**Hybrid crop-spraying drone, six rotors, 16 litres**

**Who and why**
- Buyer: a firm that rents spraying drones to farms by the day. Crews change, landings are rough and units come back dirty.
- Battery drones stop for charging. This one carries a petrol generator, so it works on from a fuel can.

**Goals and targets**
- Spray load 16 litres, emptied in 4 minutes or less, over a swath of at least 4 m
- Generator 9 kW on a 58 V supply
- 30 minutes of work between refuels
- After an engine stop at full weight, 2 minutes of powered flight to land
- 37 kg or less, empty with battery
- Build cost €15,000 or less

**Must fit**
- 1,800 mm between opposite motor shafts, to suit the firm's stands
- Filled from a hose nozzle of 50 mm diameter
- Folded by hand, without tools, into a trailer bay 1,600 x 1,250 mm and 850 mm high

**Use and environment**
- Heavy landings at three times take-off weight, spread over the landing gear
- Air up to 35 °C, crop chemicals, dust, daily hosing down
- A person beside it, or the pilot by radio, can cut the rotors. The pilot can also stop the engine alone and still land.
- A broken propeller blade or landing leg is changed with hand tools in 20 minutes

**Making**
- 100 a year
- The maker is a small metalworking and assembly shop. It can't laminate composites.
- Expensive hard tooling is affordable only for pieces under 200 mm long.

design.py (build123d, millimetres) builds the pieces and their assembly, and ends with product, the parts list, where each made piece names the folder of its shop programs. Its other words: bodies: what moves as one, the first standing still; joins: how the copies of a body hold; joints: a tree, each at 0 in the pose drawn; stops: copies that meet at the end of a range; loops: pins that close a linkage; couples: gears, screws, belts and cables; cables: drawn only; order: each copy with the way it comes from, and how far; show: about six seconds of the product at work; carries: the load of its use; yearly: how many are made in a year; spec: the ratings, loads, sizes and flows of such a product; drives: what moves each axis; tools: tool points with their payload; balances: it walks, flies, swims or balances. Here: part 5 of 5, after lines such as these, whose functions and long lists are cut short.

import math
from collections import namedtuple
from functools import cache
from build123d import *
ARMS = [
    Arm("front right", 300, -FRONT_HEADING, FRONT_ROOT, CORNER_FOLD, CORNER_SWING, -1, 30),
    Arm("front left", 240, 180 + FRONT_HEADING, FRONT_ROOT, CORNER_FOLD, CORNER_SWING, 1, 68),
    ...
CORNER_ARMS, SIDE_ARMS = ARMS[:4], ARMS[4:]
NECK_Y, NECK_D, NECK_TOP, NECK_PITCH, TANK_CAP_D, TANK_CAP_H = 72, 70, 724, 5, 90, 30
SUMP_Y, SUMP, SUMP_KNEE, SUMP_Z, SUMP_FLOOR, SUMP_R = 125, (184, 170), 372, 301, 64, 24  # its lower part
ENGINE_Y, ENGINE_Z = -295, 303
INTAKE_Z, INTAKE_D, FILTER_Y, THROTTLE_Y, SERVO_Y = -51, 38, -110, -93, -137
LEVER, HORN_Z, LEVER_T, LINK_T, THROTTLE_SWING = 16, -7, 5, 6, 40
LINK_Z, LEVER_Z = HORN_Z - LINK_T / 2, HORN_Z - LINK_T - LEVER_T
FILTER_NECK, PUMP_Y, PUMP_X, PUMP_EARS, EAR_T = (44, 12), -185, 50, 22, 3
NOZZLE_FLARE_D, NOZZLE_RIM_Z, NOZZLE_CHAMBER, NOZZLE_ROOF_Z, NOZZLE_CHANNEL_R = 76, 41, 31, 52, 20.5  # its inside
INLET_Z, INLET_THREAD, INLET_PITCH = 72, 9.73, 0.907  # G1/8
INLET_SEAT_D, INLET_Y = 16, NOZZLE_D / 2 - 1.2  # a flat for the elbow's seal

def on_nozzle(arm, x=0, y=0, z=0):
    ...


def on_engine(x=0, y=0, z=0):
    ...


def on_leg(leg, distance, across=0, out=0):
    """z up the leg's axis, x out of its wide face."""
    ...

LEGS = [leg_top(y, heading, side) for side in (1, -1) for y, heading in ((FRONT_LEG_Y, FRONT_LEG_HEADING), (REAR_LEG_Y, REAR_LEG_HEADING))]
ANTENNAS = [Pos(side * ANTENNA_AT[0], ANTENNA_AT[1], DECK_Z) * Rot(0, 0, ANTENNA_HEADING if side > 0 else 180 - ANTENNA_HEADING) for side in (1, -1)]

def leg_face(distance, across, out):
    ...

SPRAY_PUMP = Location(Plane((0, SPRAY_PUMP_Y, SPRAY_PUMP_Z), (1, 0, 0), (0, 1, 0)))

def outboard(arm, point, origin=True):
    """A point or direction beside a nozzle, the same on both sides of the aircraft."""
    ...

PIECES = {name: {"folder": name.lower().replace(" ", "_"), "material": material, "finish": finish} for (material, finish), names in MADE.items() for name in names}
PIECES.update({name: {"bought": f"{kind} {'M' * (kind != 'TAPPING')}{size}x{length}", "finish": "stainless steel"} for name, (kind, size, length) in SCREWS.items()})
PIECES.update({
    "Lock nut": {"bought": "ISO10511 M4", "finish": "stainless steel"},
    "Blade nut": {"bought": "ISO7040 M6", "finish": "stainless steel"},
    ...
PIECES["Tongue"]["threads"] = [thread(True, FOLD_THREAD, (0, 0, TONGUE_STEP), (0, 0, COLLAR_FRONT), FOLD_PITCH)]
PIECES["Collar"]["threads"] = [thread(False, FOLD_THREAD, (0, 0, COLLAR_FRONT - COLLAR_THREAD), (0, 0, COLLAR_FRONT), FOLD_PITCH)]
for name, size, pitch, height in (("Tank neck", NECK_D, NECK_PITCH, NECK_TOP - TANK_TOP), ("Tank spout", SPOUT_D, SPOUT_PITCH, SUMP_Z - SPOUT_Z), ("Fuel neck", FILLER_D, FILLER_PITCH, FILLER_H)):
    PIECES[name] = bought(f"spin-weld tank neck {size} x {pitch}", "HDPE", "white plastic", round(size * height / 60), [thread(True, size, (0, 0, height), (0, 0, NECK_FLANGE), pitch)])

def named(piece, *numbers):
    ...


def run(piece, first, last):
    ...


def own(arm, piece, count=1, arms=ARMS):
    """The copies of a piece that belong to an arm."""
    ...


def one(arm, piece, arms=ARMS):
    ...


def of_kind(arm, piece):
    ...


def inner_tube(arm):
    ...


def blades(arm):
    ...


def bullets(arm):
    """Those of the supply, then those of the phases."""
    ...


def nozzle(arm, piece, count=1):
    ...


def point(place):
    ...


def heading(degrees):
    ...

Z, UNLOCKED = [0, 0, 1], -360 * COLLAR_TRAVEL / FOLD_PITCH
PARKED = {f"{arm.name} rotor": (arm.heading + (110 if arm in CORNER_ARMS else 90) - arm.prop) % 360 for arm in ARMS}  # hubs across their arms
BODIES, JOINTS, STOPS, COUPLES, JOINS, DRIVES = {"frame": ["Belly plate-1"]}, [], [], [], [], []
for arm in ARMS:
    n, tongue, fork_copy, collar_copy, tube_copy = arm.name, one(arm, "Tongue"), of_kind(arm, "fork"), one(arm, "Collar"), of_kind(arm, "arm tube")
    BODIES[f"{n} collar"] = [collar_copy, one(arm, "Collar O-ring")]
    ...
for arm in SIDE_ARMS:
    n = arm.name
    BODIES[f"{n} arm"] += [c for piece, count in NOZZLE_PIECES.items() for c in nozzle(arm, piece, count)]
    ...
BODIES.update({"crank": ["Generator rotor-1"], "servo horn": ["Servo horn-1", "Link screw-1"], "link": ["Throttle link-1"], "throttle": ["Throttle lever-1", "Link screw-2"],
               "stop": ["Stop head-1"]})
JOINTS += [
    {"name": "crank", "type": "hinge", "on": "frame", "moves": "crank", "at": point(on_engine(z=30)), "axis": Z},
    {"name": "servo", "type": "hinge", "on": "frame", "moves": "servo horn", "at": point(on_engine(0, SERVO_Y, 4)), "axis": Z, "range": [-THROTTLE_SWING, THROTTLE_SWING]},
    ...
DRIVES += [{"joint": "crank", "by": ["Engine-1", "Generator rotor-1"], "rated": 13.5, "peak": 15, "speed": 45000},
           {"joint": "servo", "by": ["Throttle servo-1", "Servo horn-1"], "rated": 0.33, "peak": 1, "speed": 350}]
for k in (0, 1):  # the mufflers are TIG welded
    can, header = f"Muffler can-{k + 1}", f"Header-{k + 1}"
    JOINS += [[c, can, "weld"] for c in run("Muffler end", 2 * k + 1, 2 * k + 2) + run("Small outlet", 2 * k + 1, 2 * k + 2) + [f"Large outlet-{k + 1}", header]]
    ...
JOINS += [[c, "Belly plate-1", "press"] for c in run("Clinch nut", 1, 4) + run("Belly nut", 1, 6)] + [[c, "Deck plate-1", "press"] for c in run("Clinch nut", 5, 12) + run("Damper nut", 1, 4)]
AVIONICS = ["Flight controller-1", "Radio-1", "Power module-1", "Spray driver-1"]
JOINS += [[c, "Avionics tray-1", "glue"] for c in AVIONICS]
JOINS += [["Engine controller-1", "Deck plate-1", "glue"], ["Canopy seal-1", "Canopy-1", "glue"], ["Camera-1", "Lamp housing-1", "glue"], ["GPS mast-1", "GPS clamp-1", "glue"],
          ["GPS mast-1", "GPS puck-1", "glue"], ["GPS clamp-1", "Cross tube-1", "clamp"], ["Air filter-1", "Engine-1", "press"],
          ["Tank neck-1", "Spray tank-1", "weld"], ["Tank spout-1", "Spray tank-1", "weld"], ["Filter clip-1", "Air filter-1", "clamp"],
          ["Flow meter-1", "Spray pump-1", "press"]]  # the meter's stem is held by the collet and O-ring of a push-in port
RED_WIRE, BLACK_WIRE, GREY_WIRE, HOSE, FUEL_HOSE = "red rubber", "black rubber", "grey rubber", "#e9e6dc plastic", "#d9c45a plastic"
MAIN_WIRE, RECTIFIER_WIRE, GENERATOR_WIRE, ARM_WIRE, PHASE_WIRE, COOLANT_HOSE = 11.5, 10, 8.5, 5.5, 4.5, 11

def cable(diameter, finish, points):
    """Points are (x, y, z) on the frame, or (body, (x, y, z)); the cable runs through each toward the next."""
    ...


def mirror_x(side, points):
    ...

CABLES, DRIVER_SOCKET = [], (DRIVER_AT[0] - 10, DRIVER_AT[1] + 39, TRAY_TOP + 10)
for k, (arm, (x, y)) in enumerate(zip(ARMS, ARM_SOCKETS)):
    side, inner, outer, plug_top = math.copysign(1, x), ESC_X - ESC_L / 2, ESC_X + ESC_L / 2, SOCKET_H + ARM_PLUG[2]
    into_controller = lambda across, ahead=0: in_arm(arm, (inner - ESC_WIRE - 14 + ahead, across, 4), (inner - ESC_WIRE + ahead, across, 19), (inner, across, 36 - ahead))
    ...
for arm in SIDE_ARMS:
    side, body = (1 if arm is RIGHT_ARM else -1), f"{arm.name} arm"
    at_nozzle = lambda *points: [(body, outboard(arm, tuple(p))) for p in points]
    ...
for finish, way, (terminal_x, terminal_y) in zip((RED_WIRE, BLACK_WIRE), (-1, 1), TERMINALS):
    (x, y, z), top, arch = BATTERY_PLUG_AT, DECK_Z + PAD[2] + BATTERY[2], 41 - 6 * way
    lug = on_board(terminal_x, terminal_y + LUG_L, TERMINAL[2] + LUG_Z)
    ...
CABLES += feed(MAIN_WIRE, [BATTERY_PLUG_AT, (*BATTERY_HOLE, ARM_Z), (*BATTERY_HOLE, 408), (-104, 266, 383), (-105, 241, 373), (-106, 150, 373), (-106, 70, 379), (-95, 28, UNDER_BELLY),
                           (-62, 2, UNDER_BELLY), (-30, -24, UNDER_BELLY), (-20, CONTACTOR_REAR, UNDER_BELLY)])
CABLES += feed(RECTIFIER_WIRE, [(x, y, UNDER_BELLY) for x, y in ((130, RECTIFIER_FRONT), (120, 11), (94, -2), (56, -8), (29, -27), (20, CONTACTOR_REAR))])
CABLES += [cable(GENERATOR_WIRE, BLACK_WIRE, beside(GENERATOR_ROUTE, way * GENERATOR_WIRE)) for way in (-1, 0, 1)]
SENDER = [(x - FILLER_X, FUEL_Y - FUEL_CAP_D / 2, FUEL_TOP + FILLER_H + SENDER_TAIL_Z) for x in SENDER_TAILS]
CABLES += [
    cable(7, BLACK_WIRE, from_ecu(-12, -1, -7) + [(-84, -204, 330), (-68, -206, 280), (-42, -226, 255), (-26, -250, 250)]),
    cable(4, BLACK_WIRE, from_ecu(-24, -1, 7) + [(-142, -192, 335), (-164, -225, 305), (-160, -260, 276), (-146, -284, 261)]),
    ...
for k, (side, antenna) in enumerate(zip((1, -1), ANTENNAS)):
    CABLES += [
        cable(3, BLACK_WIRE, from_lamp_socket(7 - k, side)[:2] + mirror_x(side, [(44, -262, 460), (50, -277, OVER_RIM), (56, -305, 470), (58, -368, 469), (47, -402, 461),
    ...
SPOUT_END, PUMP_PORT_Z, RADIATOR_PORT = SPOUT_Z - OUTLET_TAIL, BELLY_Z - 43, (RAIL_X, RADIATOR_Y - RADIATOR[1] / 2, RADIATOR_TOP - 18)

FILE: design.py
CABLES += [
    cable(12, HOSE, [(0, SUMP_Y, SPOUT_END), (-1, SUMP_Y + 3, SPOUT_END - 14), (-14, 165, 196), (-38, 235, 222), (-45, 254, 282), point(SPRAY_PUMP * Pos(-45, 40, 32))]),
    cable(6, FUEL_HOSE, [SENDER[1], (-136, -146, 334), (-104, -160, 324), (-74, -178, 330), (-66, PUMP_Y, PUMP_PORT_Z)]),
    cable(6, FUEL_HOSE, [(-52, PUMP_Y, PUMP_PORT_Z), (-62, -182, 318), (-104, -170, 312), (-148, -152, 328), SENDER[0]]),
    cable(9, "#a8442c rubber", [(-36, PUMP_Y, PUMP_PORT_Z), (-36, -190, 310), (-52, -222, 218), (-64, -295, 196), (-46, -352, 206), (-17, -372, 243)]),  # at 3 bar, in a fire sleeve
    cable(COOLANT_HOSE, HOSE, [(100, ENGINE_Y - 5, 178), (108, -324, 180), (134, -344, 208), (153, -342, 258), (162, -330, 305), (134, -305, 338), (100, -264, 344), (94, -228, 345),
                               (92, -206, 352), (76, -192, 362)]),
    cable(COOLANT_HOSE, HOSE, [(36, PUMP_Y, PUMP_PORT_Z), (44, -180, 328), (68, -168, 315), (96, -152, 322), (109, -126, 344), (109, -70, 366), (106, 40, 369), (106, 170, 369), (112, 245, 368), RADIATOR_PORT]),
    cable(COOLANT_HOSE, HOSE, mirror_x(-1, [RADIATOR_PORT, (125, 240, 365), (125, 60, 364), (120, -40, 364), (114, -110, 364), (116, -165, 360), (100, -212, 350), (98, -258, 346), (136, -305, 340),
                                            (186, -340, 305), (196, -350, 255), (162, -346, 212), (116, -328, 205), (100, ENGINE_Y - 5, 208)])),
]


# ================================================================ order of assembly
ABOVE, BELOW, AHEAD, ASTERN = Z, [0, 0, -1], [0, -1, 0], [0, 1, 0]


def put(names, way=ABOVE, travel=70, **more):
    return {"put": [names] if isinstance(names, str) else names, "from": way, "travel": travel, **more}


def group(name, steps, way, travel, **more):
    return [{"group": name, "steps": steps}, put("@" + name, way, travel, **more)]


def direction(place):
    return [round(v, 6) for v in place.z_axis.direction]


def landing_gear(half):
    legs = (2 * half, 2 * half + 1)
    steps = [put(f"Skid-{half + 1}"), put(named("Foot", *[k + 1 for k in legs]), BELOW, 30, path=[[0, 0, -4], [(1 - 2 * half) * 90, 0, 0]]), put(run("Leg screw", 21 + 4 * half, 24 + 4 * half), travel=20)]
    for k in legs:
        up, out = direction(on_leg(LEGS[k], 0)), direction(LEGS[k] * leg_face(0, 0, 0))
        steps += [put(f"Leg-{k + 1}", up), put(f"Leg bracket-{k + 1}", up), put(run("Leg screw", 5 * k + 1, 5 * k + 5), out, 20)]
    return group(f"landing gear {half + 1}", steps, BELOW, 60)


def fold_steps(arm):
    out, side, inward = (heading(arm.heading + degrees) for degrees in (0, 90, 180))
    upper, lower = own(arm, "Fold bush", 2)
    screws = own(arm, "Tube screw", 4)
    washers = own(arm, "Friction washer", 2)
    collar = group(f"{arm.name} union nut", [put(one(arm, "Collar")), put(one(arm, "Collar O-ring"), inward, 20)], inward, 130)
    hinge = [put(one(arm, "Tongue")), put(upper, ABOVE, 30), put(lower, BELOW, 30), put(washers[0], ABOVE, 30), put(washers[1], BELOW, 30), put(of_kind(arm, "fork"), inward, 30),
             put(one(arm, "Fold pin")), *collar, put(one(arm, "Stop ring"), inward, 50)]
    return [*group(f"{arm.name} hinge", hinge, out, 60), put(screws[0], ABOVE, 20), put(screws[1], side, 20), put(bullets(arm)[:2], out, 60),
            put(of_kind(arm, "arm tube"), out, 260), put(screws[2], ABOVE, 20), put(screws[3], side, 20), put(bullets(arm)[2:], out, 110),
            *[put(c, out, travel) for piece, travels in (("Controller strap", (320, 150)), ("Motor clamp", (60, 30))) for c, travel in zip(own(arm, piece, 2)[::-1], travels)]]


def motor_steps(arm):
    outer, inner = own(arm, "Bearing outer ring", 2), own(arm, "Bearing inner ring", 2)
    bell = group(f"{arm.name} bell", [put(one(arm, "Motor bell")), put(one(arm, "Motor shaft")), put(one(arm, "Magnet ring"), BELOW, 20), put(one(arm, "Shim"), BELOW)], ABOVE, 70)
    steps = [put(one(arm, "Motor base")), put([outer[0], inner[0]], BELOW, 30), put([one(arm, "Bearing spacer"), one(arm, "Wave washer")]), put([outer[1], inner[1]], ABOVE, 30),
             put(one(arm, "Stator")), *bell, put(one(arm, "Shaft washer"), BELOW, 30), put(one(arm, "Shaft screw"), BELOW, 30)]
    return group(f"{arm.name} motor", steps, ABOVE, 40)


def propeller_steps(arm):
    """Built on the bench, where the nuts set the blades' friction."""
    washers = own(arm, "Blade washer", 4)
    bushed = [step for copy, bush in zip(blades(arm), own(arm, "Blade bush", 2)) for step in group(f"{copy} with bush", [put(copy), put(bush, ABOVE, 20)], ABOVE, 40)]
    steps = [put(one(arm, "Hub base")), put(own(arm, "Blade bolt", 2), BELOW, 35), put(washers[::2], ABOVE, 30), *bushed, put(washers[1::2], ABOVE, 20),
             put(one(arm, "Hub top"), ABOVE, 20), put(own(arm, "Nut washer", 2), ABOVE, 15), put(own(arm, "Blade nut", 2), ABOVE, 15)]
    return group(f"{arm.name} propeller", steps, ABOVE, 30)


def nozzle_steps(arm):
    part = lambda piece, count=1: nozzle(arm, piece, count)
    body = group(f"{arm.name} nozzle body", [put(part("Nozzle body")), put(part("Nozzle seal"), ABOVE, 50), put(part("Inlet elbow"), ASTERN, 20)], BELOW, 60)
    steps = [put(part("Nozzle plate")), put(part("Nozzle motor") + part("Nozzle motor bell"), BELOW, 20), put(part("Nozzle motor screw", 4), ABOVE, 20), *body,
             put(part("Spray disc"), BELOW, 40), put(part("Nozzle cone"), ABOVE, 20), put(part("Nozzle screw", 3), ABOVE, 40), put(part("Drop tube"), ABOVE, 30), put(part("Drop socket"), ABOVE, 30),
             put(part("Socket grommet"), ABOVE, 10)]
    return [put(part("Nozzle standoff", 4), BELOW, 20), *group(f"{arm.name} nozzle", steps, BELOW, 20), put(part("Anti-drip valve"), ASTERN, 60), put(part("Service plug"), outboard(arm, (1, 0, 0), False), 60)]


def muffler_steps(k):
    steps = [put(f"Muffler can-{k + 1}"), put(run("Small outlet", 2 * k + 1, 2 * k + 2) + [f"Large outlet-{k + 1}"], AHEAD, 20), put(f"Header-{k + 1}", ASTERN, 20),
             put(f"Port flange-{k + 1}", ASTERN, 20), put(f"Muffler end-{2 * k + 1}", BELOW, 20), put(f"Muffler end-{2 * k + 2}", ABOVE, 20)]
    return [put(f"Exhaust gasket-{k + 1}", AHEAD, 20), *group(f"muffler {k + 1}", steps, AHEAD, 130), put(run("Muffler bolt", 2 * k + 1, 2 * k + 2), AHEAD, 20)]


ENGINE_STEPS = [
    put(["Engine-1", "Generator rotor-1", "Throttle lever-1"]),
    *group("front bar", [put("Engine bar-1"), put("Servo plate-1"), put(run("Unit screw", 9, 10), ABOVE, 20)], AHEAD, 200), put("Engine bar-2", ASTERN, 60), put(run("Engine bolt", 1, 4)),
    put(["Throttle servo-1", "Servo horn-1"]), put(run("Servo screw", 1, 4), ABOVE, 50), put(run("Servo nut", 1, 4), BELOW, 20), put("Throttle link-1", [1, 0, 0], 160),
    put("Link screw-1", BELOW, 130), put("Link screw-2", ABOVE, 90), *group("filter", [put("Air filter-1"), put("Filter clip-1", ASTERN, 20)], AHEAD, 60),
    *muffler_steps(0), *muffler_steps(1),
    put(run("Isolator", 1, 4), ABOVE, 20), put(run("Isolator", 5, 8), BELOW, 6), put(run("Isolator cup", 1, 4), ABOVE, 20),
]
ORDER = [
    put("Belly plate-1"), put(run("Clinch nut", 1, 4), BELOW, 10), put(run("Belly nut", 1, 6) + run("Large grommet", 1, 3) + run("Small grommet", 7, 8), ABOVE, 10),
    put(run("Corner bulkhead", 1, 8) + run("Side bulkhead", 1, 2)), put(run("Plate screw", 1, 20), BELOW, 20),
    put(run("Leg plate", 1, 2) + run("Leg rib", 1, 4)), *landing_gear(0), *landing_gear(1), put(run("Bracket screw", 1, 16), BELOW, 30),
    put(run("Engine post", 1, 4) + run("Radiator rail", 1, 2), BELOW, 20), put(run("Engine pillar", 1, 4) + run("Plate screw", 37, 40)),
    put(["Rectifier-1", "Main contactor-1", "Coolant pump-1", "Fuel pump-1"] + run("Radar pillar", 1, 2), BELOW), put(run("Unit screw", 1, 4)), put(run("Unit screw", 5, 8), BELOW, 50),
    put("Terrain radar-1", BELOW, 20), put(run("Unit screw", 15, 16), BELOW, 20),
    put(["Tank cradle-1", "Fuel hanger-1"], BELOW, 110), put(run("Hanger screw", 1, 6) + run("Hanger pillar", 1, 2)), put(run("Lock nut", 1, 8), BELOW, 120),
    put("Spray pump-1", ASTERN, 120), put(run("Unit screw", 11, 12), AHEAD, 20), put("Flow meter-1", [-1, 0, 0], 20), put(run("Board standoff", 1, 4)),
    *group("board", [put("Distribution board-1"), put(run("Board terminal", 1, 2))], ABOVE, 70), put(run("Small screw", 1, 4)),
    put(run("Arm plug", 1, 6) + run("Small plug", 1, 4) + run("Cable lug", 1, 2)), put(run("Terminal screw", 1, 2)),
    put("Cross tube-1", [1, 0, 0], 760), put(run("Pass grommet", 1, 2) + run("Entry grommet", 1, 2), AHEAD, 12), put(run("Pass grommet", 3, 4), ASTERN, 12),
    *[put(inner_tube(arm), heading(arm.heading), 100) for arm in CORNER_ARMS],
    *group("tail wall", [put("Tail wall-1"), put(["Stop button-1", "Stop head-1"], ASTERN, 40), put("Stop nut-1", AHEAD, 40), put("Stop contacts-1", AHEAD, 40)], ABOVE, 70),
    put(["Front wall-1"] + run("Front side wall", 1, 2) + run("Rear side wall", 1, 2)),
    *group("deck", [put("Deck plate-1"), put(run("Clinch nut", 5, 12) + run("Damper nut", 1, 4), BELOW, 10), put(["Sump trim-1", "Well trim-1", "Large grommet-4"], ABOVE, 10)], ABOVE, 20),
    put(run("Plate screw", 21, 36) + run("Pinch screw", 1, 10) + run("Post screw", 1, 4) + run("Unit screw", 13, 14)),
    put("Radiator-1", BELOW, 40), put(run("Bracket screw", 17, 20), ABOVE, 30), put("Coolant tank-1", ABOVE, 30),
    put("GPS clamp-1", [-1, 0, 0], 90), put("Mast screw-1", ASTERN, 30), put("GPS mast-1", ABOVE, 20), put("GPS puck-1", ABOVE, 20),
    *[step for arm in ARMS for step in fold_steps(arm)],
    put(run("Arm grommet", 1, 12), ABOVE, 10), put(run("Speed controller", 1, 6), ABOVE, 20), put(run("Outer cap", 1, 6) + run("Inner cap", 1, 6), ABOVE, 50), put(run("Strap screw", 1, 24) + run("Cap screw", 1, 24), ABOVE, 50),
    put(run("Motor plate", 1, 6), ABOVE, 40), put(run("Small grommet", 1, 6), ABOVE, 10), *[step for arm in ARMS for step in motor_steps(arm)],
    put(run("Set screw", 1, 6) + run("Motor bolt", 1, 24), BELOW), put(run("Pod", 1, 6), BELOW), put(run("Pod plug", 1, 6), BELOW, 10), put(run("Pod tail screw", 1, 12), ABOVE, 50),
    *[put(one(arm, "Navigation lamp"), heading(arm.heading), 30) for arm in ARMS],
    *[step for arm in SIDE_ARMS for step in nozzle_steps(arm)], put(run("Pod screw", 1, 24), BELOW, 15), {"put": run("Inner hose tie", 1, 2) + run("Outer hose tie", 1, 2), "in_place": "tied"},
    *group("generator set", ENGINE_STEPS, BELOW, 120), put(run("Isolator cup", 5, 8), BELOW, 10), put(run("Isolator bolt", 1, 4), BELOW, 45),
    put(run("Grip pad", 1, 2), BELOW, 20), put(run("Grip pad", 3, 6), ABOVE, 20),
    *group("fuel tank", [put("Fuel tank-1"), put(run("Fuel neck", 1, 2), ABOVE, 20), put("Fuel cap-1", ABOVE, 30), put("Fuel sender-1", ABOVE, 180)], BELOW, 150), {"put": run("Fuel strap", 1, 2), "in_place": "wound"},
    put("Battery-1", ABOVE, 40), {"put": run("Battery strap", 1, 2), "in_place": "wound"}, put("Battery plug-1", ABOVE, 100),
    *group("spray tank", [put("Spray tank-1"), put("Tank neck-1", ABOVE, 20), put("Tank spout-1", BELOW, 20)], ABOVE, 310),
    put("Tank washer-1", BELOW, 45), put("Tank nut-1", BELOW, 45), put("Outlet cap-1", BELOW, 30), put("Tank cap-1", ABOVE, 40),
    *group("lamps", [put("Lamp housing-1"), put(run("Head lamp", 1, 2) + ["Camera-1"], AHEAD, 30)], AHEAD, 50), put(run("Lamp screw", 1, 2), ABOVE, 20),

    put(run("Tray damper", 1, 4) + run("Antenna bracket", 1, 2) + ["Engine controller-1"], ABOVE, 40), put("Avionics tray-1"), put(run("Tray screw", 1, 4) + run("Small screw", 9, 12)), put(AVIONICS),
    *[step for k, antenna in enumerate(ANTENNAS) for step in (put(f"Antenna-{k + 1}", direction(antenna * Rot(0, 90, 0)), 20), put(f"Antenna nut-{k + 1}", direction(antenna * Rot(0, -90, 0)), 12))],
    put("Status lamp-1", [1, 0, 0], 60), *group("canopy", [put("Canopy-1"), put("Canopy seal-1", BELOW, 130)], ABOVE, 280), put(run("Small screw", 5, 8), ABOVE, 20),
    *[step for arm in ARMS for step in propeller_steps(arm)], put(run("Hub screw", 1, 24), ABOVE, 40),
]


# ================================================================ the aircraft at work: start, spray, land, fold
def turning(turns, discs=0):
    """The discs turn clockwise from above, so that their drag screws them on."""
    return {"crank": 720 * turns, **{f"{arm.name} rotor": 360 * turns * arm.spin for arm in ARMS}, **{f"{arm.name} disc": -360 * discs for arm in SIDE_ARMS}}


SHOW = [
    {"move": {"crank": 720, "servo": -THROTTLE_SWING}, "seconds": 0.5},
    {"move": {**turning(2), "servo": THROTTLE_SWING}, "seconds": 1, "steady": True},
    {"light": True, "move": turning(7, 10), "seconds": 2, "steady": True},
    {"move": {"servo": 0, **{f"{arm.name} rotor": 360 * 8 * arm.spin + PARKED[f"{arm.name} rotor"] for arm in ARMS}}, "seconds": 0.8},
    {"move": {f"{arm.name} {joint}": value for arm in ARMS for joint, value in (("blade 1", 90), ("blade 2", -90), ("collar.turn", UNLOCKED))}, "seconds": 0.9},
    {"move": {f"{arm.name} fold": arm.swing for arm in ARMS}, "seconds": 1.5},
]

product = {
    "name": "Hybrid crop-spraying hexacopter, 16 litres",
    "yearly": 100,
    "pieces": PIECES,
    "bodies": BODIES,
    "joins": JOINS,
    "joints": JOINTS,
    "stops": STOPS,
    "loops": [{"between": ["link", "throttle"], "at": point(on_engine(LEVER, THROTTLE_Y, LINK_Z)), "axis": Z}],
    "couples": COUPLES,
    "drives": DRIVES,
    "tools": [{"on": "Spray tank-1", "at": [0, NECK_Y, 540], "payload_kg": 16}],
    "balances": True,
    "carries": [{"on": ["Spray tank-1"], "newtons": 157}, {"on": ["Fuel tank-1"], "newtons": 37}],
    "cables": CABLES,
    "order": ORDER,
    "show": SHOW,
    "spec": {"grams": 37000, "volts": 58, "watts": 9000, "flows": [
        {"of": "water", "bar": 0, "in": [0, NECK_Y, NECK_TOP - 5], "out": [0, SUMP_Y, SPOUT_END + 2], "bore": 7},
        *[{"of": "water", "bar": 0.5, "in": point(on_nozzle(arm, 0, INLET_Y + 15, INLET_Z + 20)), "out": point(on_nozzle(arm, 0, NOZZLE_CHANNEL_R, NOZZLE_ROOF_Z + 1)), "bore": 3}
          for arm in SIDE_ARMS]]},
}
